Car-parts plants, foundries and press shops need to lift heavy parts out of machines, turn them and set them down, shift after shift. They buy through regional dealers, who install the machine and later service it with a fork truck and hand tools.

We need a floor-mounted, six-axis industrial robot arm. Our existing cabinet drives it through size 24B and 16B connectors and 12-pole signal plugs. It works among dust, oil mist and coolant splash (IP54). No cable may hang loose along the forearm. Every axis must hold when power fails, and a fitter must be able to free one axis by hand without freeing another. Dealers also want a light tray fixture on the tool face, which comes off for the customer's own tool.

We machine and assemble heavy castings. We can hob gears but have no gear grinder, and our mills cannot reach down into deep castings.

| Target | Value |
|---|---|
| Volume | 1,500 a year |
| Payload | 205 kg, its centre 300 mm ahead of the tool face and 200 mm off its axis |
| Reach, base axis to wrist centre | 2.75 m |
| Travel | base ±150°, elbow 220° in all, forearm roll ±250° |
| Speed | first three axes 80°/s, last three 100°/s |
| Mass with fixture | at most 1,600 kg |
| Base with lifting points | within 1,500 × 1,150 mm |
| Width across the wrist | at most 430 mm |
| Tool face | ISO 9409-1-160 |
| Truck forks | 160 × 70 mm, opening to 1,200 mm between centres |
| Supply | 400 V, 3 kW mean |
| Works cost without cabinet | at most €28,000 |

**Design reasoning**

**What the load asks of each axis**

The payload weighs 2.01 kN. Its centre lies √(500² + 200²) = 540 mm from the wrist centre, since the tool face stands 200 mm ahead of it. The worst case is the arm stretched level, except for the shoulder's net load, which peaks with the lower arm leaning about 52° and the forearm level. The links' own weights below are estimates.

| Axis | Holding need, kN m | Rated / peak, kN m | Motor, N m | Ratio |
|---|---|---|---|---|
| 1 turn | none | 3.9 / 9.8 | 28 | 198 |
| 2 shoulder | 13.0, less 5.9 from a balancer; at 52° of lean 11.2, less 3.4 | 7.0 / 17.5 | 35 | 241 |
| 3 elbow | 4.7 | 4.9 / 12 | 28 | 221 |
| 4 roll | 1.12 | 1.26 / 2.15 | 25 | 55 |
| 5 bend | 1.12 | 1.26 / 2.5 | 14 | 124 |
| 6 twist | 0.40 | 0.60 / 1.5 | 5.7 | 131 |

**Reaching 2.75 m**

1. *Link lengths.* The shoulder stands 320 mm ahead of axis 1. The lower arm is 1,280 mm long. The forearm is 1,142.5 mm, set 200 mm above the elbow. With the lower arm at its 85° limit, the wrist centre reaches 320 + 1,275 + 1,160 = 2,755 mm.

2. *Motor 3 at the elbow.* A parallelogram would keep this motor at the shoulder, but its links line up before 180° of travel, and the brief asks for 220°. A motor and reducer at the elbow give 250°.

**Holding the arm up**

3. *A spring balancer.* Alone, the shoulder drive would hold 13 kN m, nearly twice its rating. A counterweight giving 6 kN m on a 0.5 m lever would weigh 1,200 kg, which breaks the mass limit. Three nested springs pull on an ear of the lower arm instead. At 85° they give 24.4 kN on a 243 mm lever, or 5.9 kN m. About 7° ahead of upright the lever falls to zero, where little help is needed.

4. *The balancer's pivots.* The barrel hangs between a lug of the frame and a screwed bracket, so it can be lowered in before the bracket closes. Each side takes about 12 kN. Three round 16 mm dowels share the bracket's load, so their holes are held to a position of 0.015 mm.

**Turning on few bearings**

5. *Bought cycloidal reducers on axes 1, 2, 3, 5 and 6.* Their own main bearings carry the links. Axis 1 uses a hollow one, driven through a 22/118 gear pair by a motor set to the side, which leaves the middle free for cables. Axes 1 and 3 share one motor type, for cost.

6. *Our own gears on axis 4.* A hollow reducer around the cables would have less play, but the cost aim favours four hobbed gears: 15/122, then 15/101. The flanks stay unground, so backlash must leave room for hardening movement. It amounts to 0.12 mm at 151.5 mm radius plus the first stage's share, about 3.5 arcmin.

7. *The roll tube.* Two taper roller bearings carry it. At the front bearing's shoulder, 3.9 kN m on a section modulus of 136 cm³ gives 29 MPa at rest; the corner's notch and moving loads are still to be set against the iron's fatigue strength. A ground ring sets the preload, so the lock nut cannot overload the rollers.

**A wrist that fits into a machine**

8. *Motor 5 across the neck.* In line with its reducer, the motor would end 354 mm from the wrist's middle. Three spur gears of 30, 85 and 63 teeth bring the drive sideways, and the wrist is 382 mm wide over its covers. These gears carry at most 90 N m, and the 59:1 reducer behind them divides their play.

9. *Aluminium wrist housing, iron arms.* A kilogram at the wrist adds about 24 N m at the shoulder, which has none to spare. Nearer the base, ductile iron gives stiff box sections cheaply. The small tilt housing is iron too.

**Cables that survive the turning**

10. *Through the middle.* All six motor cables rise through a pipe in axis 1. They twist over about 1.15 m, so 170° of turn gives 148° a metre. Four go on through the lower arm, and the last two run inside the roll tube. Rounded plastic liners guard the pipe and tube mouths. Cable 6 winds in a flat spiral under the left wrist cover.

11. *Freeing one brake.* Each brake has its own button, which works only while a seventh is held. A button parts its brake from the common rail before feeding it, so no other brake opens. The arm must be slung first, as a freed axis can drop.

**Lifting and bolting down**

12. *Four pockets beside the feet.* They are 184 × 84 mm inside, on 1,090 mm centres. Stiff forks may lift on two pockets only. Then 6.8 kN on a 200 mm lever would bend a 20 mm strap to about 310 MPa at its bolt holes, too near the yield point of S355. The S355 straps are therefore 30 mm thick, which gives about 140 MPa. Eight M24 bolts hold the base.

13. *The tray fixture.* A 10 mm aluminium plate, two slotted rails and a bent tray come off with four screws.

**Making 1,500 a year**

- Twelve sand castings, ten in iron and two in aluminium, have 1.5° draft and, on most machined faces, 3 mm of stock. Welded frames would need long jig and weld times at this volume.
- No mill reaches the hub floors inside the lower arm. The drill sinks a conical seat there, and a hardened cone washer fits it under each screw.
- Eight covers a robot, 12,000 a year, pay for four die-casting tools.
- Pinions are case-hardened. Wheels are induction-hardened at the teeth only, to stay true.
- The connector box is laser-cut, folded and welded tight, with foam gaskets under lid and panel.

**Putting it together, and taking it apart**

1. Screw reducer 1 under the frame, set both on the base, then fit the cable pipe.
2. Fit motors 1 and 2 and reducer 2.
3. Close the balancer in a press, hang it and fit its bracket. Then fit the lower arm and pin the rod's eye to it. Two M12 screws through the end cover take the spring load off the eye for service. The cover's own screws have hexagons that shear off when tight and leave a smooth cone, since a dealer undoing them would let the springs throw it.
4. Build the upper arm and the wrist on benches. Screw the upper arm to the lower arm, then the wrist to the roll tube.
5. Fit harness and connector box, fill the six gear rooms with oil, and align the pin-gauge holes to calibrate.

**Check against the brief**

Two needs are missed: axis 2 cannot hold the full payload continuously in its worst pose, and the stops of axes 1 to 3 cannot halt a full-speed crash. The stops are still to be changed in the model that follows, and it cannot be released before they are.

- Payload: axes 4 to 6 hold it. Axis 3 isn't shown to: it has only 4% to spare on estimated weights, which sums from the model must replace. Axis 2 misses it for a continuous hold: 7.8 against 7.0 kN m with the lower arm leaning about 52° and the forearm level, where the springs give only 3.4 kN m. Its peak covers short holds. A heating test must settle the permitted dwell. To close the gap, axis 2 needs stronger springs, or a bigger motor and reducer. For longer holds the controller must set the brake, which has to bear this load anyway when power fails. The reducer supplier must confirm the tilting loads on the main bearings.
- Reach: met, 2.755 m; the new stops must leave axis 2 at least 83° of lean, which gives 2.750 m.
- Travel: met, ±170°, 250° and ±300° against ±150°, 220° and ±250°.
- Speed: motors and ratios allow 90°/s or more on axes 1 to 3 and 120°/s or more on 4 to 6; to be tested with full payload, since motor torque falls off toward top speed.
- Mass: 1,380 kg estimated; a sum by links comes about 8% higher, 1,490 of 1,600 kg, too near to count as met; to be summed from the model and weighed.
- Base: met, 1,290 × 1,014 of 1,500 × 1,150 mm.
- Wrist width: met, 382 of 430 mm.
- Tool face and forks: met, eleven M12 holes and a 12 mm dowel hole on a 160 mm circle; 184 × 84 mm pockets for 160 × 70 mm forks, at 1,090 of 1,200 mm.
- Supply: 400 V met by all six motors; 3 kW mean to be tested.
- Cabinet: the 24B, 16B and 12-pole sockets are fitted; their pin layout must be matched.
- IP54, holding without power and single-brake release: to be tested. Brake torques must be specified first; axis 2 needs about 7,800 / 241 = 32 N m just to hold still, and more to stop a moving arm.
- Forearm cables: met, they run inside the tube; free loops remain at the shoulder and elbow.
- Volume: the processes suit it; line capacity to be tested.
- Shift work and service: lives of springs, reducers and cables to be calculated; repairs to be tried with truck and hand tools.
- Cost: not costed; to be summed against €28,000 before release. The shared motor, unground gears and axis 4 train serve it.

Weak spots: the play in axis 4 moves a load 540 mm off its axis by about 0.6 mm, and no encoder sits on the output side to correct it. The dampers of axes 2 and 3 are meant for an overrun under braking, itself not yet calculated, not a full-speed crash; axis 1 has only a solid pin. The stops of axes 1 to 3 must be resized to halt the full payload at full speed without motor or brake; the energy has to be worked out, and longer dampers may cost travel, of which axis 2 can spare only 2° in front. Axes 4 to 6 rely on the controller's limits. The balancer's heavy rear flange may hold shrinkage, so first castings should be cut open.

design.py (build123d, millimetres) builds the pieces and their assembly, and ends with product, the parts list, where each made piece names the folder of its shop programs. Its other words: bodies: what moves as one, the first standing still; joins: how the copies of a body hold; joints: a tree, each at 0 in the pose drawn; loops: pins that close a linkage; couples: gears, screws, belts and cables; springs: their two ends; cables: drawn only; order: each copy with the way it comes from, and how far; show: about six seconds of the product at work; stands: false if it is held, hung or bolted down; mounted: what a wall, door or bench holds; carries: the load of its use; yearly: how many are made in a year; spec: the ratings, loads, sizes and flows of such a product; drives: what moves each axis; tools: tool points with their payload; tolerances: datums, sizes and fits that matter, by piece. Part 1 of 5:

FILE: design.py
"""Six-axis industrial robot arm with a spring balancer: 205 kg payload, 2.75 m reach."""

import math
from collections import namedtuple
from functools import cache

from build123d import *


# A group of like holes. side: the way that their mouths face; level: where the mouths lie along it; spots: the other two coordinates.
Holes = namedtuple("Holes", "side level spots d depth thread thread_depth sink reamed place", defaults=(0, 0, None, False, Location()))
# A turned shape. outside and each of bores: the first height, then (diameter, height where it ends) for each step.
Round = namedtuple("Round", "outside bores chamfer", defaults=((), 0.5))
# backlash: of the module, on each gear. It leaves room for what hardening moves, since the flanks are not ground
Teeth = namedtuple("Teeth", "module count start end shift backlash", defaults=(0, 0.05))
Reducer = namedtuple("Reducer", "flange plate body spigot length output case_spots case_screw output_spots output_screw pilot")
Spring = namedtuple("Spring", "outside wire coils free foot seat")
Angle = namedtuple("Angle", "toe height width")
Plug = namedtuple("Plug", "thread nut length")
Socket = namedtuple("Socket", "cutout screws spot angle")

PITCH = {3: 0.5, 4: 0.7, 5: 0.8, 6: 1, 8: 1.25, 10: 1.5, 12: 1.75, 16: 2, 20: 1.5, 24: 3}
TAP_DRILL = {3: 2.5, 4: 3.3, 5: 4.2, 6: 5, 8: 6.8, 10: 8.5, 12: 10.2, 16: 14, 20: 18.5, 24: 21}
CLEARANCE = {3: 3.4, 4: 4.5, 5: 5.5, 6: 6.6, 8: 9, 10: 11, 12: 13.5, 16: 17.5, 24: 25}
CAP_HEAD = {3: (5.5, 2.5), 4: (7, 3), 5: (8.5, 4), 6: (10, 5), 8: (13, 6), 10: (16, 8), 12: (18, 10), 16: (24, 14)}  # ISO 4762: head, key
HEX_HEAD = {16: (24, 10)}  # ISO 4017: across flats, height
FLAT_HEAD = {5: (11.2, 3)}  # ISO 10642: head, key
DRILL_POINT = 0.6  # its slope, at 118 degrees
SCREW_PLUG = {8: (1, 8, 4), 16: (1.5, 10, 8), 20: (1.5, 10, 10)}  # DIN 906: pitch, length, key


class Bearing(namedtuple("Bearing", "bore outside width")):
    journal = property(lambda self: self.bore + (GRIP if self.bore > 50 else GRIP / 2))  # k5, or m5 over 50
    seat = property(lambda self: self.outside - (2 * GRIP if self.outside > 100 else GRIP))  # N7


class Motor(namedtuple("Motor", "flange corner plate body length pilot circle screw shaft shank cover_circle plug")):
    tight_shank = property(lambda self: round(1.002 * self.shank, 2))  # a pinion's, which holds three times the peak torque


class Key(namedtuple("Key", "width height length sunk")):
    def seat(self, shaft, level):
        return Plane((shaft / 2 - self.sunk, 0, level), x_dir=(0, 1, 0), z_dir=(1, 0, 0))

    def way_top(self, shaft):
        return shaft / 2 - self.sunk + self.height + 0.3


class Clamp(namedtuple("Clamp", "axes")):
    """The cables of those axes, side by side."""
    row = property(lambda self: sum(CABLE_SIZES[axis] + CABLE_GAP for axis in self.axes))
    bridge = property(lambda self: self.row + 10)
    pitch = property(lambda self: self.bridge + 24)
    length = property(lambda self: self.pitch + 16)

    def offset(self, axis):
        return (self.row - CABLE_SIZES[axis] - CABLE_GAP) / 2 - Clamp(range(self.axes[0], axis)).row


class Clip(namedtuple("Clip", "d reach")):
    """A P-clip: what it holds runs along y, and its screw lies on +x."""
    height = property(lambda self: self.d / 2 + 2.3)

    def tap(self, place):
        return tapped("+Z", 0, [(self.reach, 0)], 5, 12)._replace(place=place)


def polar(radius, angle, centre=(0, 0)):
    return centre[0] + radius * math.cos(math.radians(angle)), centre[1] + radius * math.sin(math.radians(angle))


def circle(diameter, count, centre=(0, 0)):
    """A bolt circle that straddles the axes."""
    return [polar(diameter / 2, (k + 0.5) * 360 / count, centre) for k in range(count)]


def groups(diameter, count, step, first):
    """Three groups of screws, between the crankshafts of a cycloidal reducer."""
    return [polar(diameter / 2, first + 120 * g + step * (k - (count - 1) / 2)) for g in range(3) for k in range(count)]


def corners(x, y, centre=(0, 0)):
    return [(centre[0] + i * x, centre[1] + j * y) for i, j in ((1, 1), (-1, 1), (-1, -1), (1, -1))]


def facing(side, level, spot=(0, 0)):
    """The plane that faces that side ("-Y") at that level, with its origin at the spot."""
    k = "XYZ".index(side[1])
    origin, normal = list(spot), [0, 0, 0]
    origin.insert(k, level)
    normal[k] = 1 if side[0] == "+" else -1
    return Plane(origin, x_dir=(0, 1, 0) if k == 0 else (1, 0, 0), z_dir=normal)


def tapped(side, level, spots, size, depth, drilled=None):
    return Holes(side, level, spots, TAP_DRILL[size], drilled or depth + math.ceil(3 * PITCH[size]), size, depth)


def cleared(side, level, spots, size, depth, sunk=0):
    return Holes(side, level, spots, CLEARANCE[size], depth + 1, sink=(math.ceil(CAP_HEAD[size][0]) + 2, sunk) if sunk else None)


def reamed(side, level, spots, d, depth):
    return Holes(side, level, spots, d, depth, reamed=True)


def sync_mark(side, level, spot):
    """One of an axis's two reamed holes, which a pin gauge brings in line in the calibration pose."""
    return reamed(side, level, [spot], 6, 6)


def tip(teeth):
    return round(teeth.module * (teeth.count + 2 + 2 * teeth.shift), 2)


def centres(a, b):
    return a.module * (a.count + b.count) / 2


# Axes
SHOULDER = (320, 780)  # axis 2: ahead of axis 1, above the floor
LOWER_ARM = 1280
ELBOW_OFFSET = 200
FOREARM = 1142.5
WRIST = 200
POSE = (16, 55, -29, -62, -10, 26)  # from the calibration pose
RANGES = ((-170, 170), (-65, 85), (-180, 70), (-300, 300), (-120, 120), (-360, 360))
SPEEDS = (110, 90, 90, 170, 120, 190)
OVERRUN, BUFFER_TRAVEL = 1, 2  # degrees from the end of a range to its damper, and into the damper

DRAFT = 1.5
STOCK = 3  # on the machined faces of sand castings
SPOT_DEPTH = 2  # of the spot faces under screw heads
SHIFT = 0.35  # of the module, on pinions with under 17 teeth
SLIP, WIDE_SLIP = 0.04, 0.12  # off a spigot, and off one over 180 across
PRESS = 0.04  # on a pressed shank
HEAVY_PRESS = 0.06  # on one of 40 across or more
GRIP = 0.02  # on a bearing's ring
GASKET, GASKET_GAP, GASKET_WIDTH = 1, 0.8, 14
FOAM, FOAM_GAP = 3, 2  # the connector box's gaskets
CIRCLIP, CIRCLIP_GROOVE = 2, (3, 2.15)  # DIN 472: thickness; the groove over the bore, and its width
LEAD_IN = 1
DOWEL_POSITION = 0.015  # the zone that each hole of a pattern of round dowels lies in

# Motors and reducers
POWER_PLUG, WRIST_PLUG, PLUG_DEPTH = Plug(40, 46, 80), Plug(23, 26, 50), 9
LARGE = Motor(180, 230, 18, 166, 230, 114.3, 200, 12, 35, 20, 150, POWER_PLUG)
HEAVY = Motor(220, 270, 20, 204, 250, 114.3, 238, 12, 35, 20, 150, POWER_PLUG)
MEDIUM = Motor(130, 165, 12, 120, 190, 110, 145, 8, 25, 16, 92, WRIST_PLUG)
LONG = MEDIUM._replace(length=290, shaft=32, shank=22)
SMALL = Motor(100, 128, 10, 92, 160, 80, 114, 6, 19, 10, 0, WRIST_PLUG)
PILOT_HEIGHT, SHAFT_END, SHANK_DEPTH = 8, 15, 30
MOTOR_COVER_HEIGHT, COVER_WALL, COVER_FLANGE = 34, 3, 4
O_RING, O_RING_GROOVE, O_RING_FLANKS, O_RING_LEVEL = 2, 3.2, (2.5, 5.3), 3.9  # cord; off the diameter; from the flange
PILOT = 6  # height of the spigot on a reducer's output
REDUCER_1 = Reducer(500, 35, 430, 10, 125, 380, circle(472, 24), 12, groups(330, 6, 14, 30), 16, 160)
REDUCER_2 = Reducer(440, 35, 380, 25, 125, 340, circle(412, 32), 12, groups(300, 6, 14, 30), 16, 50)
REDUCER_3 = Reducer(330, 25, 270, 35, 75, 246, circle(302, 24), 12, groups(216, 6, 14, 90), 12, 50)
REDUCER_6 = Reducer(170, 14, 132, 25, 60, 116, circle(152, 12), 8, circle(76, 8), 10, 40)
MOTOR_3_FLANGE = 15
# Oil ports: the drain in the underside of reducer 1; a filler above and a drain below in reducers 3 and 6
DRAIN_SPOT = (0, 108)
TURN_DRAIN = tapped("+Z", REDUCER_1.length, [(DRAIN_SPOT[0], -DRAIN_SPOT[1])], 20, 14, REDUCER_1.length + REDUCER_1.spigot)
ELBOW_PORTS = [tapped("-Z", -REDUCER_3.spigot - MOTOR_3_FLANGE, [(0, s * 102) for s in (-1, 1)], 16, 14, 33)]
TWIST_PORTS = [tapped(side, s * REDUCER_6.flange / 2, [(0, REDUCER_6.plate / 2)], 8, 12, 28) for side, s in (("+Y", 1), ("-Y", -1))]
CYCLOID_RATIOS = {1: 37, 2: 241, 3: 221, 5: 59, 6: 131}
CENTRE_TEETH = Teeth(2.5, 118, -38, -18)
PINION_1_TEETH = Teeth(2.5, 22, 42, 66)
PINION_1 = Round([SHAFT_END - SHANK_DEPTH + 2, (LARGE.tight_shank, SHAFT_END), (34, PINION_1_TEETH.start), (tip(PINION_1_TEETH), PINION_1_TEETH.end)])

# Harness
CABLE_SIZES, CABLE_GAP, CABLE_LIFT = {1: 16, 2: 18, 3: 16, 4: 12, 5: 12, 6: 10}, 1, 11
BASE_CLAMP, CLAMP, WRIST_CLAMP = [Clamp(range(first, 7)) for first in (1, 3, 5)]
CLAMP_WIDTH, CLAMP_HEIGHT = 30, 2 * CABLE_LIFT + 1
ANGLE_THICKNESS = 4  # of the angles that carry clamps; it is their bend radius too
COUPLER = (25, 110)
CABLE_CLIP, COUPLER_CLIP, CLIP_WIDTH, CLIP_LEGS = Clip(CABLE_SIZES[6], 13), Clip(COUPLER[0], 20), 12, 1.6

# Base
BASE_RADIUS, BASE_EDGE, BASE_WALL = 388, 180, 10
COLLAR_RADIUS, COLLAR_TOP, PIT_RADIUS = 250, 267, 238
BASE_SEAT, BASE_FLOOR = 193, 163
FOOT, FOOT_TOP, NOTCH = (210, 180), 50, (165, 215)
FOOT_SPOTS, SOLE, SOLE_HEIGHT, SPOT_FACE = corners(267, 288), (204, 174), 4, 50
BASE_REAR, TUNNEL_WIDTH, TUNNEL_TOP, TUNNEL_HEIGHT = -420, 380, 198, 110
TUNNEL_FACE, TUNNEL_ROOF = 24, 18  # their thicknesses
STOP_RIB, STOP_RIB_SPOT, STOP_RIB_TOP = (96, 50), (-308, 0), 288
STOP_STEP_SPOT, STOP_STEP_TOP = (-348, 0), 252
GUSSET, GUSSET_RAKE = (90, 36), 30
STRAP_X, STRAP_Y, STRAP_PITCH = 316, 345, 46
STRAP_PAD, STRAP_PAD_SPOTS = (130, 80), corners(STRAP_X + 10, 350)
FLOOR_HOLES = cleared("+Z", FOOT_TOP, corners(225, 335) + corners(330, 265), 24, FOOT_TOP + STOCK)  # for M24 floor bolts
STRAP_TAPS = tapped("+Z", FOOT_TOP, [(x + s * STRAP_PITCH / 2, y) for x, y in corners(STRAP_X, STRAP_Y) for s in (-1, 1)], 16, 30)
BASE_SEAT_HOLES = cleared("-Z", BASE_FLOOR, [(x, -y) for x, y in REDUCER_1.output_spots], 16, BASE_SEAT - BASE_FLOOR)
BOX_TAPS = tapped("-X", BASE_REAR, corners(170, 40, (0, 122)), 8, 16)
EARTH_TAP = tapped("-X", BASE_REAR, [(-165, 122)], 6, 12)
BOX_EARTH_HOLE = 7  # ISO 273 coarse
BASE_PAD, BASE_PAD_FACE = (-350, -45), 150  # for the harness's clamp
BASE_PAD_TAPS = tapped("-Z", BASE_PAD_FACE, [(BASE_PAD[0], BASE_PAD[1] + s * BASE_CLAMP.pitch / 2) for s in (-1, 1)], 6, 11)
BASE_MARK = sync_mark("+Y", COLLAR_RADIUS + 0.5, (0, COLLAR_TOP - 15))
# A hose leads the oil of axis 1 from its reducer down to a plug in the left wall
DRAIN_WAY = Holes("+Z", BASE_SEAT, [DRAIN_SPOT], 32, 18)
DRAIN_BOSS, DRAIN_BOSS_FACE, DRAIN_HEIGHT = 42, 352, 56
DRAIN_TAP = tapped("+Y", BASE_RADIUS - 1.5, [(0, DRAIN_HEIGHT)], 20, 38)
HOSE, HOSE_END = 18, Round([-SCREW_PLUG[20][1], (20, 2), (22, 36)], [[-SCREW_PLUG[20][1], (10, 36)]])
PIPE_SEAT = 112
PIPE_BORE, PIPE_ENDS = 96, (-8, 210)
PIPE_CATCH, PIPE_GROOVE = 40, (98, 6)  # for the liners' barbs: from each end; diameter and width
TURN_BORES = [-REDUCER_1.spigot, (140.1, 19.95), (150.1, 50.05), (PIPE_SEAT, REDUCER_1.length + PILOT)]
PIPE = Round([PIPE_ENDS[0], (150, 0), (PIPE_SEAT - SLIP, 12), (110, PIPE_ENDS[1])], [[PIPE_ENDS[0], (PIPE_BORE, PIPE_ENDS[1])]], 2)
PIPE_MOUTHS = [facing(inward, level) for inward, level in zip(("+Z", "-Z"), PIPE_ENDS)]
PIPE_HOLES = cleared("-Z", PIPE_ENDS[0], circle(134, 4), 6, 8)
PIPE_TAPS = tapped("+Z", REDUCER_1.length + PILOT, PIPE_HOLES.spots, 6, 10)
PIPE_SEAL = Bearing(110, 130, 12)  # DIN 3760

# Fork-lift pockets
POCKET, POCKET_LENGTH, POCKET_WALL, POCKET_Y = (200, 100), 92, 8, 545
STRAP_THICKNESS, STRAP_START, STRAP_END = 30, 315, 640

# Connector box, in the base's coordinates
SHEET, BEND = 2, 2
BOX_REAR, BOX_HALF, BOX_FLOOR, BOX_TOP = -590, 292, 30, 204
BOX_MIDDLE, BOX_SIZE = (BOX_REAR + BASE_REAR) / 2, (BASE_REAR - BOX_REAR, 2 * BOX_HALF)
RIM_WIDTH, RIM_THICKNESS = 20, 4
RIM_WINDOW = [size - 2 * RIM_WIDTH for size in BOX_SIZE]
PANEL, PANEL_THICKNESS, PANEL_HEIGHT = (540, 150), 4, 122
PANEL_WINDOW, CABLE_WINDOW, WINDOW_CORNER = (490, 110), (280, 110), 6
PANEL_SPOTS = [spot for y in (86, 258) for spot in corners(y, 64, (0, PANEL_HEIGHT))]
LID_OUTLINE, LID_THICKNESS = [(-612, 270), (-580, 316), (-434, 316), (-382, 240)], 4
LID_TAPS = tapped("+Z", BOX_TOP, [(BOX_MIDDLE + s * (BOX_SIZE[0] - RIM_WIDTH) / 2, y) for s in (-1, 1) for y in range(-280, 281, 140)], 5, 6)
POWER_SOCKET = Socket((112, 36), (65, 16), (-115, PANEL_HEIGHT), 0)  # size 24B: motors 3 to 6
UPRIGHT_SOCKET = Socket((86, 36), (51.5, 16), (0, PANEL_HEIGHT), 90)  # size 16B: motors 1 and 2
SIGNAL_SPOTS, SPARE_SPOTS = [(220, PANEL_HEIGHT - 38), (220, PANEL_HEIGHT)], [(220, PANEL_HEIGHT + 38), (-220, PANEL_HEIGHT - 38)]
SIGNAL_CUTOUT, SIGNAL_SCREWS, SOCKET_DEPTH = 24, (13.5, 13.5), 16
ENTRY, ENTRY_SPOT = (148, 58, 17), (BASE_PAD[1], BASE_PAD_FACE - CABLE_LIFT)  # it has the cut-out of size 24B
ENTRY_SPOTS = corners(*POWER_SOCKET.screws, ENTRY_SPOT)
BUTTON_THREAD, BUTTON_CENTRE = 16, (110, PANEL_HEIGHT)
BUTTON_SPOTS = [(x, y) for y in (20, -10) for x in (-39, -13, 13)] + [(39, 5)]  # one for each brake, and the one that enables them
BRAKE_BOARD, MEASURING_BOARD, BOARD_THICKNESS, BOARD_MARGIN, BOARD_CORNER = (110, 80), (110, 160), 1.6, 5, 2
MEASURING_SPOT, BATTERY, BATTERY_SPOT = (-500, 170), (100, 56), (-500, -240)
RESOLVER_PLUGS, LINK_PLUG, BATTERY_PLUG = [(46, -44), (46, 22)], (-30, -68), (5, -68)
BRAKE_PLUGS, RELEASE_PLUG = [(-28, 34), (-14, -32)], (30, -32)
STANDOFF, STANDOFF_SHANK, CLINCH_SHANK = 18, 4.2, 8.75
EARTH_HOLE = 6.4  # hole in the ring
EARTH_B = 12  # ring's outer diameter
EARTH_T = 1  # ring thickness
EARTH_F = 13  # from the stud's axis to the sleeve
EARTH_H = 13.5  # sleeve length
EARTH_BARREL = 5.6  # barrel's outer diameter; its bore is BARREL - 2 T
EARTH_BARRELL = 6.2  # barrel length
EARTH_SLEEVE = 6.7  # sleeve diameter before crimping
EARTH_WASHER, LUG_MOUTH = (6.4, 12, 1.6), facing("+X", EARTH_F + EARTH_H, (0, EARTH_BARREL / 2))
SOCKET_TAPS = tapped("-Z", 0, corners(*POWER_SOCKET.screws, POWER_SOCKET.spot) + corners(*UPRIGHT_SOCKET.screws[::-1], UPRIGHT_SOCKET.spot)
                     + [spot for centre in SIGNAL_SPOTS + SPARE_SPOTS for spot in corners(*SIGNAL_SCREWS, centre)], 4, 6)

# Frame, in its own coordinates: x forward, y to the left, z from the floor
FRAME_FACE = BASE_SEAT + REDUCER_1.length
TABLE_RADIUS, DECK = 262, 400
GEAR_ROOM_RADIUS, GEAR_ROOM_TOP = 210, 374
STOP_SPOT, STOP_FACE, STOP_SEAT = (305, 0), FRAME_FACE + 6, (42, 48)
STOP_PIN = Round([2 - STOP_SEAT[1], (STOP_SEAT[0] + HEAVY_PRESS, 0), (48, 58)], chamfer=1)
MOTOR_1_ANGLE = 120
MOTOR_1_SPOT = polar(centres(CENTRE_TEETH, PINION_1_TEETH), MOTOR_1_ANGLE)
HUB_FACE = -170  # both faces of the lower arm
RING_RADIUS, RING_FACE, RECESS_RADIUS = 282, -85, 230
CHANNEL_RADIUS, CHANNEL_WIDTH, CHANNEL_FLOOR, CHANNEL_ANGLES = 250, 38, -36, (-12, 192)  # lightens the ring from behind
SEAT_2, MOTOR_2_FACE = HUB_FACE + REDUCER_2.length, 25
# Sections of the column: z, x from, to, y from, to, corner
COLUMN = [(345, -40, 226, -100, 90, 70), (400, -10, 335, -196, 80, 95),
          (470, 25, 430, -166, 66, 80), (560, 62, 500, -158, 52, 70), (670, 125, 530, -150, 36, 60)]
COLUMN_WALL = 13
SIDE_WINDOW, SIDE_WINDOW_SPOT = (200, 112), (235, 478)
# Sections of the cradle: y, x from, to, z from, to, rake. Its free arm is solid, for the balancer twists it with 3.4 kN m.
CRADLE = [(35, -405, -110, 378, 574, 150), (0, -410, -100, 372, 578, 150), (-150, -385, -25, 350, 578, 190),
          (-320, -388, -150, 395, 578, 85), (-428, -380, -235, 474, 576, 4)]
# Sections of the pocket that makes a closed box of the cradle's root: y, x, z, length, width
ROOT_POCKET, ROOT_POCKET_RAKE = [(70, -247, 476, 166, 66), (0, -247, 476, 170, 70), (-40, -230, 462, 138, 68), (-114, -186, 421, 54, 46)], 128
PIVOT, BALANCER_Y, CRADLE_HALF = (-365, 670), -225, 200
LUG_RADIUS, LUG_BACK, LUG_FACE, LUG_SPOT_FACE, LUG_BORE = 56, 28, BALANCER_Y + CRADLE_HALF, 84, 57
SADDLE_RADIUS, SADDLE_SWING = 194, (-13, 31)
BOSS_REAR, BOSS_RAKE, BOSS_TOP, BOSS_END = (374, 526), 59, 578, -236  # carries the dampers of axis 2
DAMPER_BOSS = [(*polar(-26, BOSS_RAKE, BOSS_REAR), 4), (408, 500, 8), (412, 455, 8), (505, 462, 24), (512, BOSS_TOP, 8), (452, BOSS_TOP, 6), (424, 548, 20),
               (*polar(22, BOSS_RAKE, BOSS_REAR), 4)]
GUIDE_RADIUS, GUIDE_WIDTH, GUIDE_THICKNESS, GUIDE_ANGLES = 324, 34, 8, (229, 299)
GUIDE_FOOT, GUIDE_FOOT_ANGLE = (56, 84), 295
# A shelf is welded into a notch of the guide; its clamp holds the harness on the frame's side of axis 2.
GUIDE_CLAMP, GUIDE_SHELF_TOP, GUIDE_WEB = (362, -312), 464, 26
GUIDE_SHELF = (CLAMP.length + 4, BOSS_END - GUIDE_CLAMP[1] + CLAMP_WIDTH / 2)
GUIDE_SHELF_TAPS = tapped("+Z", GUIDE_THICKNESS, [(s * CLAMP.pitch / 2, 0) for s in (-1, 1)], 6, GUIDE_THICKNESS + 2)
BRACKET_FACE, BRACKET_THICKNESS = BALANCER_Y - CRADLE_HALF, 40
BRACKET_SPOTS, BRACKET_DOWELS = [(-352, 546), (-290, 546), (-266, 500), (-328, 500)], [(-321, 546), (-297, 500), (-358, 502)]
PIVOT_BUSH = Bearing(50, 55, 30)
FRAME_FACE_TAPS = tapped("-Z", FRAME_FACE, REDUCER_1.case_spots, 12, 18, 22)
MOTOR_1_TAPS = tapped("+Z", DECK, [polar(LARGE.circle / 2, MOTOR_1_ANGLE + 45 + 90 * k, MOTOR_1_SPOT) for k in range(4)], 12, 15, 18)
SEAT_2_TAPS = tapped("-Y", SEAT_2, [(SHOULDER[0] + x, SHOULDER[1] + z) for x, z in REDUCER_2.case_spots], 12, 29)
MOTOR_2_TAPS = tapped("+Y", MOTOR_2_FACE, circle(HEAVY.circle, 4, SHOULDER), 12, 23)
TURN_OIL_TAPS = tapped("+Z", DECK - 4, [(-22, -182), (70, 172), (140, 122)], 20, 16, 24)
SHOULDER_OIL_TAPS = tapped("+Y", 16, [polar(171, a, SHOULDER) for a in (-20, 90, 200)], 20, 14, 30)
RING_TAPS = tapped("-Y", RING_FACE, [polar(254, a, SHOULDER) for a in range(30, 151, 12)], 10, 18)
GUIDE_TAPS = tapped("-Y", BOSS_END, [polar(GUIDE_RADIUS, a, SHOULDER) for a in (290, 297)], 8, 16)
BRACKET_TAPS = tapped("-Y", BRACKET_FACE, BRACKET_SPOTS, 12, 22)
BRACKET_DOWEL_HOLES = reamed("-Y", BRACKET_FACE, BRACKET_DOWELS, 16, 20)
BRACKET_HOLES = cleared("-Y", BRACKET_FACE - BRACKET_THICKNESS, BRACKET_SPOTS, 12, BRACKET_THICKNESS, SPOT_DEPTH)
BRACKET_DOWEL_SEATS = reamed("+Y", BRACKET_FACE, BRACKET_DOWELS, 16, 22)
HOLDER, HOLDER_CLAMP, HOLDER_ARCH = Angle(22, 122, 160), 105, (118, 86)  # carries the harness's clamp well over the cable pipe
HOLDER_NUT_SPOTS = [(s * BASE_CLAMP.pitch / 2, HOLDER_CLAMP) for s in (-1, 1)]
HOLDER_TAPS = tapped("+Z", DECK, [(12, s * 69.5) for s in (-1, 1)], 6, 10)
FRAME_MARKS = [sync_mark("+Y", TABLE_RADIUS, (0, FRAME_FACE + 14)), sync_mark("+X", SHOULDER[0] + RING_RADIUS - 2, (RING_FACE + 20, SHOULDER[1]))]

# Lower arm: z along it from axis 2, x forward
ARM_PARTING, ARM_WALL = -280, 10
# Sections of the arm: z, half width, inner y, outer y
ARM = [(0, 170, -182, -468), (170, 168, -208, -466), (360, 165, -232, -458), (660, 162, -204, -440),
       (960, 157, -186, -414), (1130, 152, -182, -388), (1280, 148, -180, -366)]
SHOULDER_HUB, SHOULDER_POCKET, SHOULDER_FLOOR = 192, 172, -208
ELBOW_HUB, ELBOW_POCKET, ELBOW_FLOOR = 168, 146, -198
HUB_RIM = -296
HUB_RECESS, HUB_RECESS_FLOOR = (42, 124), HUB_FACE - 17  # inside the shoulder's ring of screws, toward the reducer: its radii
HUB_CAP = Round([-10, (REDUCER_2.pilot + 0.1, 0)], [[-10, (REDUCER_2.pilot - 3, -1.5)]])
HUBS = [(0, REDUCER_2), (LOWER_ARM, REDUCER_3)]
WINDOW, WINDOW_Y, WINDOW_WALL = (236, 156), -338, (186, 202)
EAR, EAR_RADIUS, EAR_GAP = (-236, -68), 56, 50
EAR_SEATS, EAR_BOSS, EAR_PAD, EAR_BORE, EAR_BLEND = (HUB_FACE - 7, HUB_RIM + 5), 56, 2, 40, 90
EAR_FACES = [facing(side, level, EAR) for side, level in zip(("+Y", "-Y"), EAR_SEATS)]
ARM_BOSSES = [(560, -468), (930, -440)]  # z, y of their faces
ARM_BOSS_X = 84
ARM_PAD, ARM_PAD_Z, ARM_PAD_FACE = (100, 70), 980, -418
DAMPER, DAMPER_PLATE, DAMPER_PITCH = (36, 70, 26), 4, 56
LEDGE, LEDGE_HEIGHT = facing("+Y", -196, (0, LOWER_ARM)), 58  # backs the dampers of axis 3
ARM_DAMPER_RADIUS, ARM_DAMPER_ANGLE = 180, 44
ARM_CLAMP = (0, LOWER_ARM - 65)
# An angle in the shoulder hub carries the clamp on the arm's side of axis 2.
HUB_CLAMP, HUB_CLAMP_HEIGHT = (65, 80), SHOULDER_FLOOR - WINDOW_Y
HUB_BRACKET = Angle(54, HUB_CLAMP_HEIGHT + CLAMP.length / 2 + 4, 40)
HUB_NUT_SPOTS = [(0, HUB_CLAMP_HEIGHT + s * CLAMP.pitch / 2) for s in (-1, 1)]
HUB_BRACKET_TAPS = tapped("+Z", 0, [(22, 0), (44, 0)], 6, 10)._replace(place=facing("-Y", SHOULDER_FLOOR, HUB_CLAMP).location * Rot(0, 0, 180))
SHOULDER_HOLES, ELBOW_HOLES = [cleared("-Y", floor, [(x, hub + z) for x, z in reducer.output_spots], reducer.output_screw, HUB_FACE - floor)
                               for (hub, reducer), floor in zip(HUBS, (SHOULDER_FLOOR, ELBOW_FLOOR))]
# Each hub screw bears on a hardened washer, whose seat is sunk into the plain floor in line with the hole, wherever the core has strayed.
# No mill takes the arm square to its hubs, so seat and washer have the drill's cone in place of a flat spot face
SHOULDER_WASHER, ELBOW_WASHER, WASHER_PLAY = (17, 28), (13, 21), 1  # bore, outside
WASHER_RIM = STOCK + DRILL_POINT * WASHER_PLAY / 2
HUB_SEATS = [holes._replace(d=washer[1] + WASHER_PLAY, depth=STOCK) for holes, washer in ((SHOULDER_HOLES, SHOULDER_WASHER), (ELBOW_HOLES, ELBOW_WASHER))]
ARM_BOSS_TAPS = [tapped("-Y", y, [(-ARM_BOSS_X, z), (ARM_BOSS_X, z)], 10, 12, 15) for z, y in ARM_BOSSES]
ARM_CLAMP_TAPS = tapped("-Y", ELBOW_FLOOR, [(s * CLAMP.pitch / 2, ARM_CLAMP[1]) for s in (-1, 1)], 6, 11)
DAMPER_TAPS = tapped("+Z", 0, [(s * DAMPER_PITCH / 2, 0) for s in (-1, 1)], 6, 10)
ARM_DAMPER_TAPS = [DAMPER_TAPS._replace(place=LEDGE.location * Rot(0, 0, 90 - s * (90 - ARM_DAMPER_ANGLE)) * Pos(ARM_DAMPER_RADIUS, s * DAMPER[2])
                                        * Rot(s * (90 - DRAFT), 0, 0) * Pos(0, s * (LEDGE_HEIGHT - DAMPER[0] / 2))) for s in (-1, 1)]
FRAME_DAMPER_X, FRAME_DAMPER_Y = 481, -195
FRAME_DAMPER_TAPS = [DAMPER_TAPS._replace(place=Pos(x, FRAME_DAMPER_Y, z) * Rot(0, -rake, 90))
                     for x, z, rake in ((FRAME_DAMPER_X, BOSS_TOP, 0), (*BOSS_REAR, BOSS_RAKE))]
# The pad that lands on the frame's front damper
STRIKER = Rot(0, -RANGES[1][1] - OVERRUN, 0) * facing("+Y", ARM_PARTING, (FRAME_DAMPER_X - SHOULDER[0], BOSS_TOP + DAMPER[2] + 26 - SHOULDER[1])).location
GUARD_WALL, GUARD_FLANGE, GUARD_DEPTH = 3, 18, 36
GUARD_TAPS = tapped("-Z", WINDOW_WALL[0], [(s * (WINDOW[0] / 2 + 9), WINDOW_Y) for s in (-1, 1)], 5, 9)
ARM_MARKS = [sync_mark("+X", SHOULDER_HUB - 2.5, (HUB_FACE - 22, 0)), sync_mark("-X", 2.5 - ELBOW_HUB, (HUB_FACE - 20, LOWER_ARM))]

# Balancer: z along the rod from the trunnions, which lie along y
BARREL_RADIUS, BARREL_BORE, BARREL_REAR, BARREL_FRONT, BARREL_FLANGE = 182, 171, -165, 372, 198
BORE_END = 136  # the barrel is bored and honed as far as the piston runs
SPRING_SEAT, OUTER_SEAT, NOSE, TRUNNION_FACE = 350, 340, 376, CRADLE_HALF - 1
END_COVER_THICKNESS, END_SPIGOT, END_SEAT, END_RECESS = 22, 346, 8, (36, -12)
END_PARTING = -7  # the floor of the pocket in its inner face
END_COVER_CONTOUR = [(END_SPIGOT / 2 - 1, 5), ((END_SPIGOT - 0.1) / 2, 4), ((END_SPIGOT - 0.1) / 2, 0), (BARREL_FLANGE + 1, 0)]
LIFTING_BOSS, BARREL_PAD = 95, 20
END_SPOTS = circle(372, 8)
BARREL_TAPS = tapped("-Z", BARREL_REAR, END_SPOTS, 12, 22)
END_COVER_HOLES = cleared("-Z", -END_COVER_THICKNESS, END_SPOTS, 12, END_COVER_THICKNESS, SPOT_DEPTH)
# Two screws in these breather holes take the springs' load off the eye for service
JACK_TAPS = tapped("-Z", -END_COVER_THICKNESS - 4, [(0, s * 64) for s in (-1, 1)], 12, 36)
LIFTING_TAP = tapped("-X", -BARREL_RADIUS - 14, [(0, LIFTING_BOSS)], 12, 14, 18)
TRUNNION_SEAT = 8
TRUNNION_PIN = Round([-TRUNNION_SEAT, (PIVOT_BUSH.bore - SLIP, PIVOT_BUSH.width)], chamfer=1)
TRUNNION_PIN_HOLE = cleared("+Z", PIVOT_BUSH.width, [(0, 0)], 16, PIVOT_BUSH.width + TRUNNION_SEAT, 17)
TRUNNION_TAPS = [tapped(side, s * (TRUNNION_FACE - TRUNNION_SEAT), [(0, 0)], 16, 25, 26) for side, s in (("+Y", 1), ("-Y", -1))]
ROD_BUSH, EYE_BEARING, EYE_SHOULDER = Bearing(50, 55, 40), Bearing(30, 62, 25), 56  # BS2-2206-2RS
WIPER = Bearing(ROD_BUSH.bore, 60, 10)
ROD_BUSH_REAR = NOSE - WIPER.width - ROD_BUSH.width
EYE_RADIUS, EYE_WIDTH, EYE_NECK = 45, 38, 68
EYE_TAP = tapped("-X", -EYE_NECK, [(0, 0)], 24, 46, 48)
ROD_LENGTH, ROD_RELIEF = 500, (19.6, 6)
PISTON_NUT = (36, 55, 36)  # DIN 985: thread, across flats, height
ROD = Round([-ROD_LENGTH - 55, (PISTON_NUT[0], -ROD_LENGTH), (ROD_BUSH.bore - SLIP, 0), (24, 34)], chamfer=1.5)
SPRINGS = {"Outer spring": Spring(320, 25, 4.5, 590, 0, OUTER_SEAT),
           "Middle spring": Spring(236, 19, 6.75, 620, 6, SPRING_SEAT), "Inner spring": Spring(180, 15, 9, 620, 12, SPRING_SEAT)}
# A guide ring on the piston's skirt runs in the greased bore, so that the rod has a bearing at each end
PISTON_FRONT, PISTON_BACK, PISTON_SKIRT = 18, -13, -25
GUIDE_RING, GUIDE_RING_LEVEL, GUIDE_GROOVE = Bearing(2 * BARREL_BORE - 5.2, 2 * BARREL_BORE - 0.2, 15), -20, 15.2
SCARF_GAP, SCARF_ANGLE = 4, 30
PISTON = Round([PISTON_SKIRT, (2 * BARREL_BORE - 2, 0), *[(s.outside - 2 * s.wire - 4, s.foot + 6) for s in SPRINGS.values()]],
               [[PISTON_SKIRT, (324, PISTON_BACK), (36.5, 0), (52, PISTON_FRONT)]], 1)
# The air in the barrel passes through the piston, between its nut and the jacking screws
PISTON_VENTS = Holes("+Z", PISTON_FRONT, circle(90, 6), 18, PISTON_FRONT - PISTON_BACK + 1)
# Pin and sleeve slide into the ear from its two sides, and one screw clamps the bearing's inner ring between them
PIN_HEAD, SLEEVE_HEAD, END_FLOAT = BALANCER_Y - EAR_SEATS[1], EAR_SEATS[0] - BALANCER_Y, 0.1
EYE_PIN = Round([-32, (EYE_BEARING.bore - SLIP, EYE_BEARING.width / 2), (36, 22), (EAR_BORE - SLIP, PIN_HEAD + END_FLOAT), (48, PIN_HEAD + 4)])
EYE_SLEEVE = Round([EYE_BEARING.width / 2, (36, 22), (EAR_BORE - SLIP, SLEEVE_HEAD + END_FLOAT), (48, SLEEVE_HEAD + 4)],
                   [[EYE_BEARING.width / 2, (EYE_BEARING.bore, 33), (25, 34)]])
EYE_PIN_HOLE = cleared("+Z", PIN_HEAD + 4, [(0, 0)], 10, PIN_HEAD + 4 - EYE_PIN.outside[0], 30)
PULLER_TAP = tapped("+Z", EYE_PIN_HOLE.level, [(0, 0)], 20, 14)  # a screw plug shuts it
EYE_SLEEVE_TAP = tapped("+Z", SLEEVE_HEAD + 4, [(0, 0)], 10, 21, 22)

# Axis 4: z along the roll tube from the elbow, x to the left
WHEEL_4_TEETH, COUNTER_TEETH = Teeth(3, 101, -267, -217, -SHIFT, 0.02), Teeth(3, 15, -269, -215, SHIFT, 0.02)
STAGE_TEETH, PINION_4_TEETH = Teeth(1.5, 122, -213, -189, -SHIFT), Teeth(1.5, 15, 32, 60, SHIFT)
COUNTER_Y = centres(WHEEL_4_TEETH, COUNTER_TEETH)
MOTOR_4_Y = COUNTER_Y + centres(STAGE_TEETH, PINION_4_TEETH)
CASE_FACE, CASE_FLOOR, MOTOR_4_FACE, HOUSING_FRONT = -240, -185, -155, 260
CASE_RADII, CASE_ROOM = (178, 100), (154, 76)
NECK_RADIUS, NECK_BORE, TUBE_WAY = 126, 112, 68
REAR_BEARING, FRONT_BEARING, COUNTER_BEARING = Bearing(120, 165, 29), Bearing(150, 210, 38), Bearing(25, 52, 15)  # 32924, 32930, NJ205
REAR_SEAL, FRONT_SEAL = Bearing(110, 130, 12), Bearing(180, 210, 15)  # DIN 3760
# The centres are fixed: the countershaft's bearings sit straight in housing and cover, each seat bored in one set-up with the dowel holes.
# Their fits take 0.022 of their C3 clearance, which is 0.035 at least.
COVER_BOSS, COVER_RIB = 40, 8
WHEEL_ROOM, WHEEL_ROOM_DEPTHS = 312, (26, 30)  # bored round the roll wheel: in the housing, in the cover
WHEEL_4_BORE = REAR_BEARING.bore - 0.09
FRONT_BEARING_SEAT, REAR_SEAL_SEAT, COVER_BOSS_FACE = 200, -302, -275
COVER_BACK, COVER_RIM, COVER_GRIP = -350, 30, 32
COVER_LUG, COVER_LUG_RADIUS, COVER_LUG_ANGLE, COVER_LUG_FACE = (24, 56), 133, 246, -326
SEAT_3, BARREL_3_RADIUS, MOTOR_3_WAY = HUB_FACE + REDUCER_3.length, 170, 119
TUBE_REAR, TUBE_FRONT, TUBE_FLANGE, TUBE_SPIGOT, WRIST_NECK = -306, 680, 28, 182, 118
NUT_FACE = WHEEL_4_TEETH.start + 7
NUT_THREAD, NUT_WIDTH, THREAD_END = 115, 25, NUT_FACE + 6  # KMFE23
KEY = Key(14, 9, 45, 5.5)  # DIN 6885
SHAFT_KEY, STAGE_KEY = Key(8, 7, 28, 4), Key(8, 7, 22, 4)  # DIN 6885
STAGE_BORE = 30
WHEEL_4_HUB = WHEEL_4_TEETH.end + 8
COUNTER_FLOAT = 0.3  # the countershaft's end play between the ribs of its two bearings
COUNTER_SHOULDER = COVER_BOSS_FACE + COUNTER_FLOAT
COUNTERSHAFT = Round([COUNTER_SHOULDER - COUNTER_BEARING.width, (COUNTER_BEARING.journal, COUNTER_SHOULDER),
                      (STAGE_BORE, COUNTER_TEETH.start), (tip(COUNTER_TEETH), COUNTER_TEETH.end),
                      (STAGE_BORE + PRESS, CASE_FLOOR), (COUNTER_BEARING.journal, CASE_FLOOR + COUNTER_BEARING.width)])
STAGE_WHEEL = Round([COUNTER_TEETH.end, (50, STAGE_TEETH.start), (tip(STAGE_TEETH), STAGE_TEETH.end)], [[COUNTER_TEETH.end, (STAGE_BORE, STAGE_TEETH.end)]])
WHEEL_4 = Round([WHEEL_4_TEETH.start, (tip(WHEEL_4_TEETH), WHEEL_4_TEETH.end), (150, WHEEL_4_HUB)],
                [[WHEEL_4_TEETH.start, (156, NUT_FACE), (WHEEL_4_BORE, WHEEL_4_HUB)]])
WHEEL_4_SPOTS, WHEEL_4_WIDTH = circle(216, 12), WHEEL_4_TEETH.end - WHEEL_4_TEETH.start
WHEEL_4_TAPS = tapped("-Z", WHEEL_4_TEETH.start, WHEEL_4_SPOTS[::4], 12, 24)  # for a puller
WHEEL_4_HOLES = Holes("-Z", WHEEL_4_TEETH.start, [spot for spot in WHEEL_4_SPOTS if spot not in WHEEL_4_TAPS.spots], 40, WHEEL_4_WIDTH + 1)
PINION_4 = Round([SHAFT_END - SHANK_DEPTH + 2, (LONG.tight_shank, SHAFT_END), (26, PINION_4_TEETH.start), (tip(PINION_4_TEETH), PINION_4_TEETH.end)])
HOB_RELIEF = (19.5, 12)  # under that pinion's teeth: diameter, width
SPACER = Round([WHEEL_4_HUB, (136, CASE_FLOOR)], [[WHEEL_4_HUB, (REAR_BEARING.bore + 0.2, CASE_FLOOR)]])
# The rear cone stops on a ring against the tube's collar. The end play is measured over a gauge ring, and this ring is ground to give 0.04 of preload;
# the wheel's press and the nut then load only the solid stack, not the rollers.
REAR_CONE = CASE_FLOOR + REAR_BEARING.width
REAR_COLLAR, REAR_COLLAR_RADIUS = REAR_CONE + 10, 66
SETTING_RING = Round([REAR_CONE, (2 * REAR_COLLAR_RADIUS, REAR_COLLAR)], [[REAR_CONE, (REAR_BEARING.bore + 0.2, REAR_COLLAR)]], 0.8)
LINER_SEAT, LINER_MOUTH, LINER_CATCH, LINER_END = 88, 96, -262, -252
KEY_SEAT = KEY.seat(REAR_BEARING.bore, (NUT_FACE + WHEEL_4_HUB) / 2)
KEY_SEATS = [Rot(0, 0, angle) * KEY_SEAT.location for angle in (0, 180)]
STAGE_KEY_SEAT = STAGE_KEY.seat(STAGE_BORE, (STAGE_TEETH.start + STAGE_TEETH.end) / 2)
COLLAR = FRONT_BEARING_SEAT + FRONT_BEARING.width
TUBE_REAR_CONTOUR = [(REAR_SEAL.bore / 2 - 1, TUBE_REAR), (REAR_SEAL.bore / 2, TUBE_REAR + 2), (REAR_SEAL.bore / 2, -284), (NUT_THREAD / 2, -282),
                     (NUT_THREAD / 2, THREAD_END), (REAR_BEARING.bore / 2, THREAD_END), (REAR_BEARING.bore / 2, REAR_COLLAR),
                     (REAR_COLLAR_RADIUS, REAR_COLLAR), (REAR_COLLAR_RADIUS, REAR_COLLAR + 22)]
TUBE_JOURNAL_CONTOUR = [(FRONT_BEARING.journal / 2, 180), (FRONT_BEARING.journal / 2, COLLAR), (FRONT_SEAL.bore / 2 - 1, COLLAR),
                        (FRONT_SEAL.bore / 2, COLLAR + 2), (FRONT_SEAL.bore / 2, HOUSING_FRONT + 4), (94, HOUSING_FRONT + 8)]
TUBE_FLANGE_CONTOUR = [(96, TUBE_FRONT - TUBE_FLANGE - 5), (96, TUBE_FRONT - TUBE_FLANGE), (WRIST_NECK, TUBE_FRONT - TUBE_FLANGE), (WRIST_NECK, TUBE_FRONT),
                       ((TUBE_SPIGOT - WIDE_SLIP) / 2, TUBE_FRONT), ((TUBE_SPIGOT - WIDE_SLIP) / 2, TUBE_FRONT + 4), (TUBE_SPIGOT / 2 - 1, TUBE_FRONT + 5)]
CASE_SPOTS = [polar(CASE_RADII[0] - 11, a)
              for a in range(75, 286, 42)] + [polar(CASE_RADII[1] - 11, a, (MOTOR_4_Y, 0)) for a in (-72, -24, 24, 72)] + [(175, s * 123) for s in (-1, 1)]
CASE_DOWELS = [(110, 142), (240, -104)]  # a round dowel and a diamond pin
# A diamond pin, from the joint face: its shank is 8 p6 and its head 8 g6, and the floors of its two holes shut it in
DIAMOND_PIN, DIAMOND_LAND = Round([-10.5, (8.02, 0), (6, 1), (7.99, 12.5)]), 1.6
CASE_TAPS = tapped("-X", CASE_FACE, [(y, ELBOW_OFFSET + z) for y, z in CASE_SPOTS], 8, 17)
CASE_DOWEL_HOLES = reamed("-X", CASE_FACE, [(y, ELBOW_OFFSET + z) for y, z in CASE_DOWELS], 8, 10)
MOTOR_4_TAPS = tapped("+X", MOTOR_4_FACE, circle(MEDIUM.circle, 4, (MOTOR_4_Y, ELBOW_OFFSET)), 8, 16)
SEAT_3_TAPS = tapped("-Y", SEAT_3, REDUCER_3.case_spots, 12, 24, 28)
CLAMP_PAD, CLAMP_PAD_TOP = (170, -30), 336
ELBOW_LUG = [(*polar(radius, 35 + side * 8.5), 6) for radius, side in ((156, -1), (224, -1), (224, 1), (156, 1))]  # meets the dampers
HOUSING_PAD_TAPS = tapped("+Z", CLAMP_PAD_TOP, [(CLAMP_PAD[0] + s * CLAMP.pitch / 2, CLAMP_PAD[1]) for s in (-1, 1)], 6, 11)
CASE_PAD, CASE_PAD_FACE = (-220, 218), 58  # under the gear case, for the wrist's cables
CASE_PAD_TAPS = tapped("-Z", CASE_PAD_FACE, [(CASE_PAD[0], CASE_PAD[1] + s * WRIST_CLAMP.pitch / 2) for s in (-1, 1)], 6, 11)
HOUSING_MARKS = [sync_mark("-X", 1.5 - BARREL_3_RADIUS, (SEAT_3 + 15, 0)), sync_mark("+Z", ELBOW_OFFSET + NECK_RADIUS + 3, (HOUSING_FRONT - 16, 0))]
TUBE_MARK = sync_mark("+Y", 93, (0, HOUSING_FRONT + 25))
GEAR_COVER_HOLES = cleared("-Z", CASE_FACE - COVER_GRIP - 48, CASE_SPOTS, 8, COVER_GRIP + 48, 48)
COVER_OIL_TAPS = tapped("-Z", COVER_BACK, [(122, s * 52) for s in (-1, 1)], 20, 14, 16)
CASE_OIL_TAPS = tapped("+X", MOTOR_4_FACE + STOCK, [(176, ELBOW_OFFSET + s * 62) for s in (-1, 1)], 20, 14, 35)
DRESS_TAPS = tapped("+Y", 18, REDUCER_3.case_spots[13:23:3], 10, 20)  # for a hose bracket
GEAR_COVER_DOWELS = reamed("+Z", CASE_FACE, CASE_DOWELS, 8, 12)
WRIST_SPOTS = circle(212, 12)
TUBE_HOLES = cleared("+Z", TUBE_FRONT, WRIST_SPOTS, 10, TUBE_FLANGE)
TUBE_DOWEL = reamed("+Z", TUBE_FRONT, [(106, 0)], 8, 10)

# Wrist: x along the forearm from the wrist centre, y along axis 5
WRIST_REAR, WRIST_BORE = TUBE_FRONT - FOREARM, 88
CHEEK, GAP, GAP_BACK = 142, 106, -160
CHEEK_RADII, CHEEK_LENGTH = (132, 100), 315
WRIST_COVER_HEIGHT, WRIST_COVER_RIM, WRIST_COVER_CROWN = 48, 14, 27
TILT_HALF, TILT_RADIUS, TILT_REAR, TILT_BORE, TILT_BOSSES = 90, 79, -80, 62, (74, 48)
TILT_FRONT = WRIST - 25 - REDUCER_6.length
TILT_SEAT, TILT_PILOT, TILT_WAY = 45, 54, (46, 36)
# The drive of axis 5 lies in the right cheek; z runs outward from the middle of the wrist.
BEND_SEAT, BEND_FLANGE, BEND_PLATE, BEND_OUTPUT, BEND_PILOT, BEND_INPUT, BEND_BACK = 186, 224, 14, 160, 90, 44, CHEEK + 22
BEND_RACE = (TILT_HALF + 14, CHEEK + 8)
WHEEL_5_TEETH, IDLER_TEETH = [Teeth(2, count, BEND_BACK + 4, BEND_BACK + 18) for count in (63, 85)]
MOTOR_5_FACE, MOTOR_5_ROOM = 116, (88, 82)
SEAL_LEAD_IN, SEAL_LEAD_ANGLE = 2, 30  # where motor 5 and its O-ring enter their seat, from inside
MOTOR_5_MOUTH = MEDIUM.pilot + 2 * SEAL_LEAD_IN * math.tan(math.radians(SEAL_LEAD_ANGLE))
PINION_5_TEETH = Teeth(2, 30, IDLER_TEETH.start - MOTOR_5_FACE - 1, IDLER_TEETH.end - MOTOR_5_FACE + 1)
IDLER_SPOT = (-centres(WHEEL_5_TEETH, IDLER_TEETH), 0)
MOTOR_5_SPOT = (IDLER_SPOT[0] - centres(IDLER_TEETH, PINION_5_TEETH), 0)

PINION_5 = Round([SHAFT_END - SHANK_DEPTH + 2, (MEDIUM.tight_shank, SHAFT_END), (24, PINION_5_TEETH.start), (tip(PINION_5_TEETH), PINION_5_TEETH.end)])
INPUT_END, INPUT_BORE = BEND_BACK + 2, (24, 40)
INPUT_TAP = tapped("+Z", INPUT_END - INPUT_BORE[1], [(0, 0)], 8, 16)
WHEEL_5 = Round([INPUT_TAP.level + 2, (INPUT_BORE[0] - SLIP, INPUT_END), (BEND_INPUT, WHEEL_5_TEETH.start), (tip(WHEEL_5_TEETH), WHEEL_5_TEETH.end)])
WHEEL_5_HOLE = cleared("+Z", WHEEL_5_TEETH.end, [(0, 0)], 8, WHEEL_5_TEETH.end - WHEEL_5.outside[0], 9)
WHEEL_5_KEY_SEAT = SHAFT_KEY.seat(INPUT_BORE[0], INPUT_END - 21)
IDLER_BEARING, IDLER_FOOT, IDLER_SEAT = Bearing(25, 52, 20.6), CHEEK + 16, 12  # 3205
IDLER_SHOULDER = IDLER_FOOT + IDLER_BEARING.width
IDLER = Round([IDLER_FOOT - 7, (66, IDLER_TEETH.start), (tip(IDLER_TEETH), IDLER_TEETH.end)],
              [[IDLER_FOOT - 7, (IDLER_BEARING.seat, IDLER_SHOULDER), (46, IDLER_TEETH.end)]])
IDLER_PIN = Round([CHEEK - IDLER_SEAT + 1, (IDLER_BEARING.bore - SLIP, IDLER_SHOULDER), (32, IDLER_TEETH.end + 2)])
IDLER_PIN_HOLE = cleared("+Z", IDLER_TEETH.end + 2, [(0, 0)], 8, IDLER_TEETH.end + 2 - IDLER_PIN.outside[0], 9)
IDLER_TAP = tapped("-Y", IDLER_SEAT - CHEEK, [IDLER_SPOT], 8, 17, 19)
THRUST_SLEEVE = Round([CHEEK, (44, CHEEK + 8), (32, IDLER_FOOT)], [[CHEEK, (IDLER_BEARING.bore + 0.1, IDLER_FOOT)]])
FACE_SEAL, FACE_GROOVE = 134, (3, 1.5)  # the O-ring's bore; its groove's width and depth
BEND_CASE_TAPS = tapped("-Y", -CHEEK, circle(206, 16), 8, 19)
BEND_OUTPUT_TAPS = tapped("-Y", -TILT_HALF, circle(116, 12), 10, 20, 23)
BEND_OUTPUT_HOLES = cleared("+Z", BEND_BACK, BEND_OUTPUT_TAPS.spots, 10, BEND_BACK - TILT_HALF, 11)
TILT_DOWEL = reamed("-Y", -TILT_HALF, [(0, 58)], 8, 10)
# The left cheek only steadies the tilt housing: the trunnion floats in its bearing.
TILT_BEARING, TILT_SEAL, TILT_BEARING_SEAT = Bearing(90, 115, 13), Bearing(90, 110, 8), 20  # 61818-2RS, DIN 3760
TRUNNION = Round([TILT_HALF - PILOT + 1, (TILT_PILOT - SLIP, TILT_HALF), (TILT_BEARING.bore - SLIP, CHEEK - 6), (98, CHEEK)],
                 [[TILT_HALF - PILOT + 1, (TILT_WAY[0], CHEEK)]], 1)
TRUNNION_SCREWS = tapped("+Y", TILT_HALF, circle(72, 6), 8, 19)
TOOL_FLANGE = Round([0, (200, 25)], [[0, (REDUCER_6.pilot, 17), (100, 25)]], 1)  # ISO 9409-1-160
NECK_TAPS = tapped("-X", WRIST_REAR, WRIST_SPOTS, 10, 21)
NECK_DOWEL = reamed("-X", WRIST_REAR, TUBE_DOWEL.spots, 8, 12)
MOTOR_5_TAPS = tapped("+Y", -MOTOR_5_FACE, circle(MEDIUM.circle, 4, MOTOR_5_SPOT), 8, 16)
COVER_SPOTS = [polar(CHEEK_RADII[0] - 7, a)
               for a in range(-95, 96, 38)] + [polar(CHEEK_RADII[1] - 7, a, (-CHEEK_LENGTH, 0))
                                               for a in (96, 152, 208, 264)] + [(x, s * z) for x, z in ((-116, 114), (-220, 103)) for s in (-1, 1)]
CHEEK_TAPS = [tapped(side, y, COVER_SPOTS, 5, 12) for side, y in (("-Y", -CHEEK), ("+Y", CHEEK))]
CHEEK_SLOPE = math.degrees(math.asin((CHEEK_RADII[0] - CHEEK_RADII[1]) / CHEEK_LENGTH))
WRIST_OIL_TAPS = [tapped(side, s * CHEEK_RADII[0], [(-160, -(CHEEK + GAP) / 2)], 20, 14, 40)._replace(place=Rot(0, -s * CHEEK_SLOPE, 0))
                  for side, s in (("+Z", 1), ("-Z", -1))]
OIL_WAYS = Holes("-Y", -CHEEK, [(-170, s * 88) for s in (-1, 1)], 12, 16)
TOOLING_TAPS = [tapped(taps.side, taps.level, [(-125, s * 84) for s in (-1, 1)], 20, 14, CHEEK - GAP + 1) for taps in CHEEK_TAPS]  # plugged
SHELF = -383  # in the neck, for the cables' clamp
SHELF_TAPS = tapped("+Y", -CABLE_LIFT, [(SHELF, s * WRIST_CLAMP.pitch / 2) for s in (-1, 1)], 6, 16)
# Cable 6 lies as a spiral on the left cheek, which winds and unwinds as axis 5 turns.
SPIRAL_RADII, COUPLER_X = (44, 94), -150
CHEEK_CLIP = facing("+Y", CHEEK, (-90, SPIRAL_RADII[1] - 4)).location * Rot(0, 0, 90)
COUPLER_CLIPS = [facing("+Y", CHEEK, (COUPLER_X, s * 28)).location for s in (-1, 1)]
TRUNNION_CLIP = Pos(SPIRAL_RADII[0], 0, CHEEK) * Rot(0, 0, 180)
CHEEK_CLIP_TAPS = [CABLE_CLIP.tap(CHEEK_CLIP), *[COUPLER_CLIP.tap(place) for place in COUPLER_CLIPS]]
TRUNNION_CLIP_TAP = CABLE_CLIP.tap(TRUNNION_CLIP)
WRIST_MARK = sync_mark("+Z", CHEEK_RADII[0], (0, (CHEEK + GAP) / 2))
TILT_MARKS = [sync_mark("+Z", TILT_RADIUS, (0, 0)), sync_mark("+Z", REDUCER_6.flange / 2 + 2, (TILT_FRONT - 14, 0))]
FLANGE_MARK = sync_mark("+Y", TOOL_FLANGE.outside[1][0] / 2, (0, 12))
TILT_FRONT_TAPS = tapped("+X", TILT_FRONT, REDUCER_6.case_spots, 8, 19)
CAP_CIRCLE = 144
TILT_REAR_TAPS = tapped("-X", TILT_REAR, circle(CAP_CIRCLE, 4), 5, 11)
TRUNNION_HOLES = cleared("+Z", CHEEK, TRUNNION_SCREWS.spots, 8, CHEEK - TILT_HALF, 12)
FLANGE_HOLES = cleared("+Z", 17, REDUCER_6.output_spots, 10, 17, 10)
TOOL_SPOTS = [polar(80, a) for a in range(30, 360, 30)]
FLANGE_TAPS = tapped("+Z", 25, TOOL_SPOTS, 12, 29)
FLANGE_DOWEL = reamed("+Z", 25, [(80, 0)], 12, 14)
FLANGE_CLOCKING = reamed("-Z", 0, [(49, 0)], 8, 10)
OUTPUT_CLOCKING = reamed("+Z", REDUCER_6.length, FLANGE_CLOCKING.spots, 8, 12)

# Fixture: z out of the tool flange
ADAPTER, ADAPTER_THICKNESS = (242, 176), 10
RAIL, RAIL_LENGTH, RAIL_Y = 45, 680, 36
RAIL_SPOTS = corners(106, RAIL_Y)
TRAY, TRAY_LIP, TRAY_SPOT = (380, 280), 50, (-350, 80)
TRAY_SPOTS = corners(50, RAIL_Y, (-250, 0))
ADAPTER_SPOTS = [polar(80, a) for a in (60, 120, 240, 300)]
RAIL_SLOT = 11
RAIL_TAPS = [tapped(side, s * (RAIL / 2 - RAIL_SLOT), [(x, 0) for x, y in spots if y > 0], 8, 26, 27)
             for side, s, spots in (("-Z", -1, RAIL_SPOTS), ("+Z", 1, TRAY_SPOTS))]


# Shapes that many pieces share

UP = (Align.CENTER, Align.CENTER, Align.MIN)
DOWN = (Align.CENTER, Align.CENTER, Align.MAX)


def mouths(holes, lift=0):
    return [holes.place * facing(holes.side, holes.level, spot).offset(lift).location for spot in holes.spots]


def outline(points):
    """A polygon; a point with a third number is rounded to that radius."""
    with BuildSketch() as sketch:
        Polygon(*[p[:2] for p in points], align=None)
        for p in points:
            if len(p) > 2:
                fillet(sketch.vertices().sort_by_distance((*p[:2], 0))[0], p[2])
    return sketch.sketch.face()


def pear(radii, distance):
    """Two circles, the second that far along x, and the tangents between them."""
    angle = math.degrees(math.acos((radii[0] - radii[1]) / distance))
    far = (distance, 0)
    with BuildSketch() as sketch:
        with BuildLine():
            ThreePointArc(polar(radii[0], angle), (-radii[0], 0), polar(radii[0], -angle))
            Line(polar(radii[0], -angle), polar(radii[1], -angle, far))
            ThreePointArc(polar(radii[1], -angle, far), (distance + radii[1], 0), polar(radii[1], angle, far))
            Line(polar(radii[1], angle, far), polar(radii[0], angle))
        make_face()
    return sketch.sketch.face()


def oblong(width, height, radius):
    with BuildSketch() as sketch:
        RectangleRounded(width, height, radius)
    return sketch.sketch.face()


def revolved(points, plane=Plane.XY):
    """An outline of (radius, height), revolved about the plane's normal."""
    with BuildPart() as body:
        revolve(Plane.XZ * outline(points), Axis.Z)
    return plane * body.part


def drafted(face, plane, height, back=0, edge=0):
    """A face on the parting, drawn up by height and down by back with draft, its far edges rounded."""
    with BuildPart() as body:
        extrude(face, height, dir=(0, 0, 1), taper=DRAFT)
        if back:
            add(mirror(extrude(face, back, dir=(0, 0, 1), taper=DRAFT, mode=Mode.PRIVATE), Plane.XY, mode=Mode.PRIVATE))
        if edge:
            ends = body.edges().group_by(Axis.Z)
            fillet(ends[-1] + ends[0] if back else ends[-1], edge)
    return plane * body.part


def lofted(sections, ruled=False):
    return Solid.make_loft([s.outer_wire() for s in sections], ruled)


def profile(shape):
    """The closed (radius, height) outline of a turned shape, with its outer corners chamfered."""
    def stairs(steps):
        heights = [steps[0], *(z for _, z in steps[1:])]
        return [(d / 2, z) for k, (d, _) in enumerate(steps[1:]) for z in heights[k:k + 2]]

    outer = stairs(shape.outside)
    low, high = outer[0][1], outer[-1][1]
    inner = [p for bore in shape.bores for p in stairs(bore)]
    if not inner:
        inner = [(0, low), (0, high)]
    elif inner[-1][1] < high:
        inner += [(0, inner[-1][1]), (0, high)]
    ring, points = [Vector(p) for p in outer + inner[::-1]], []
    for before, here, after in zip(ring[-1:] + ring, ring, ring[1:] + ring[:1]):
        come, go = here - before, after - here
        if here.X and come.cross(go).Z > 0 and min(come.length, go.length) > 1.2 * shape.chamfer:
            points += [here - come.normalized() * shape.chamfer, here + go.normalized() * shape.chamfer]
        else:
            points.append(here)
    return [(p.X, p.Y) for p in points]


def turned(shape):
    return revolved(profile(shape))
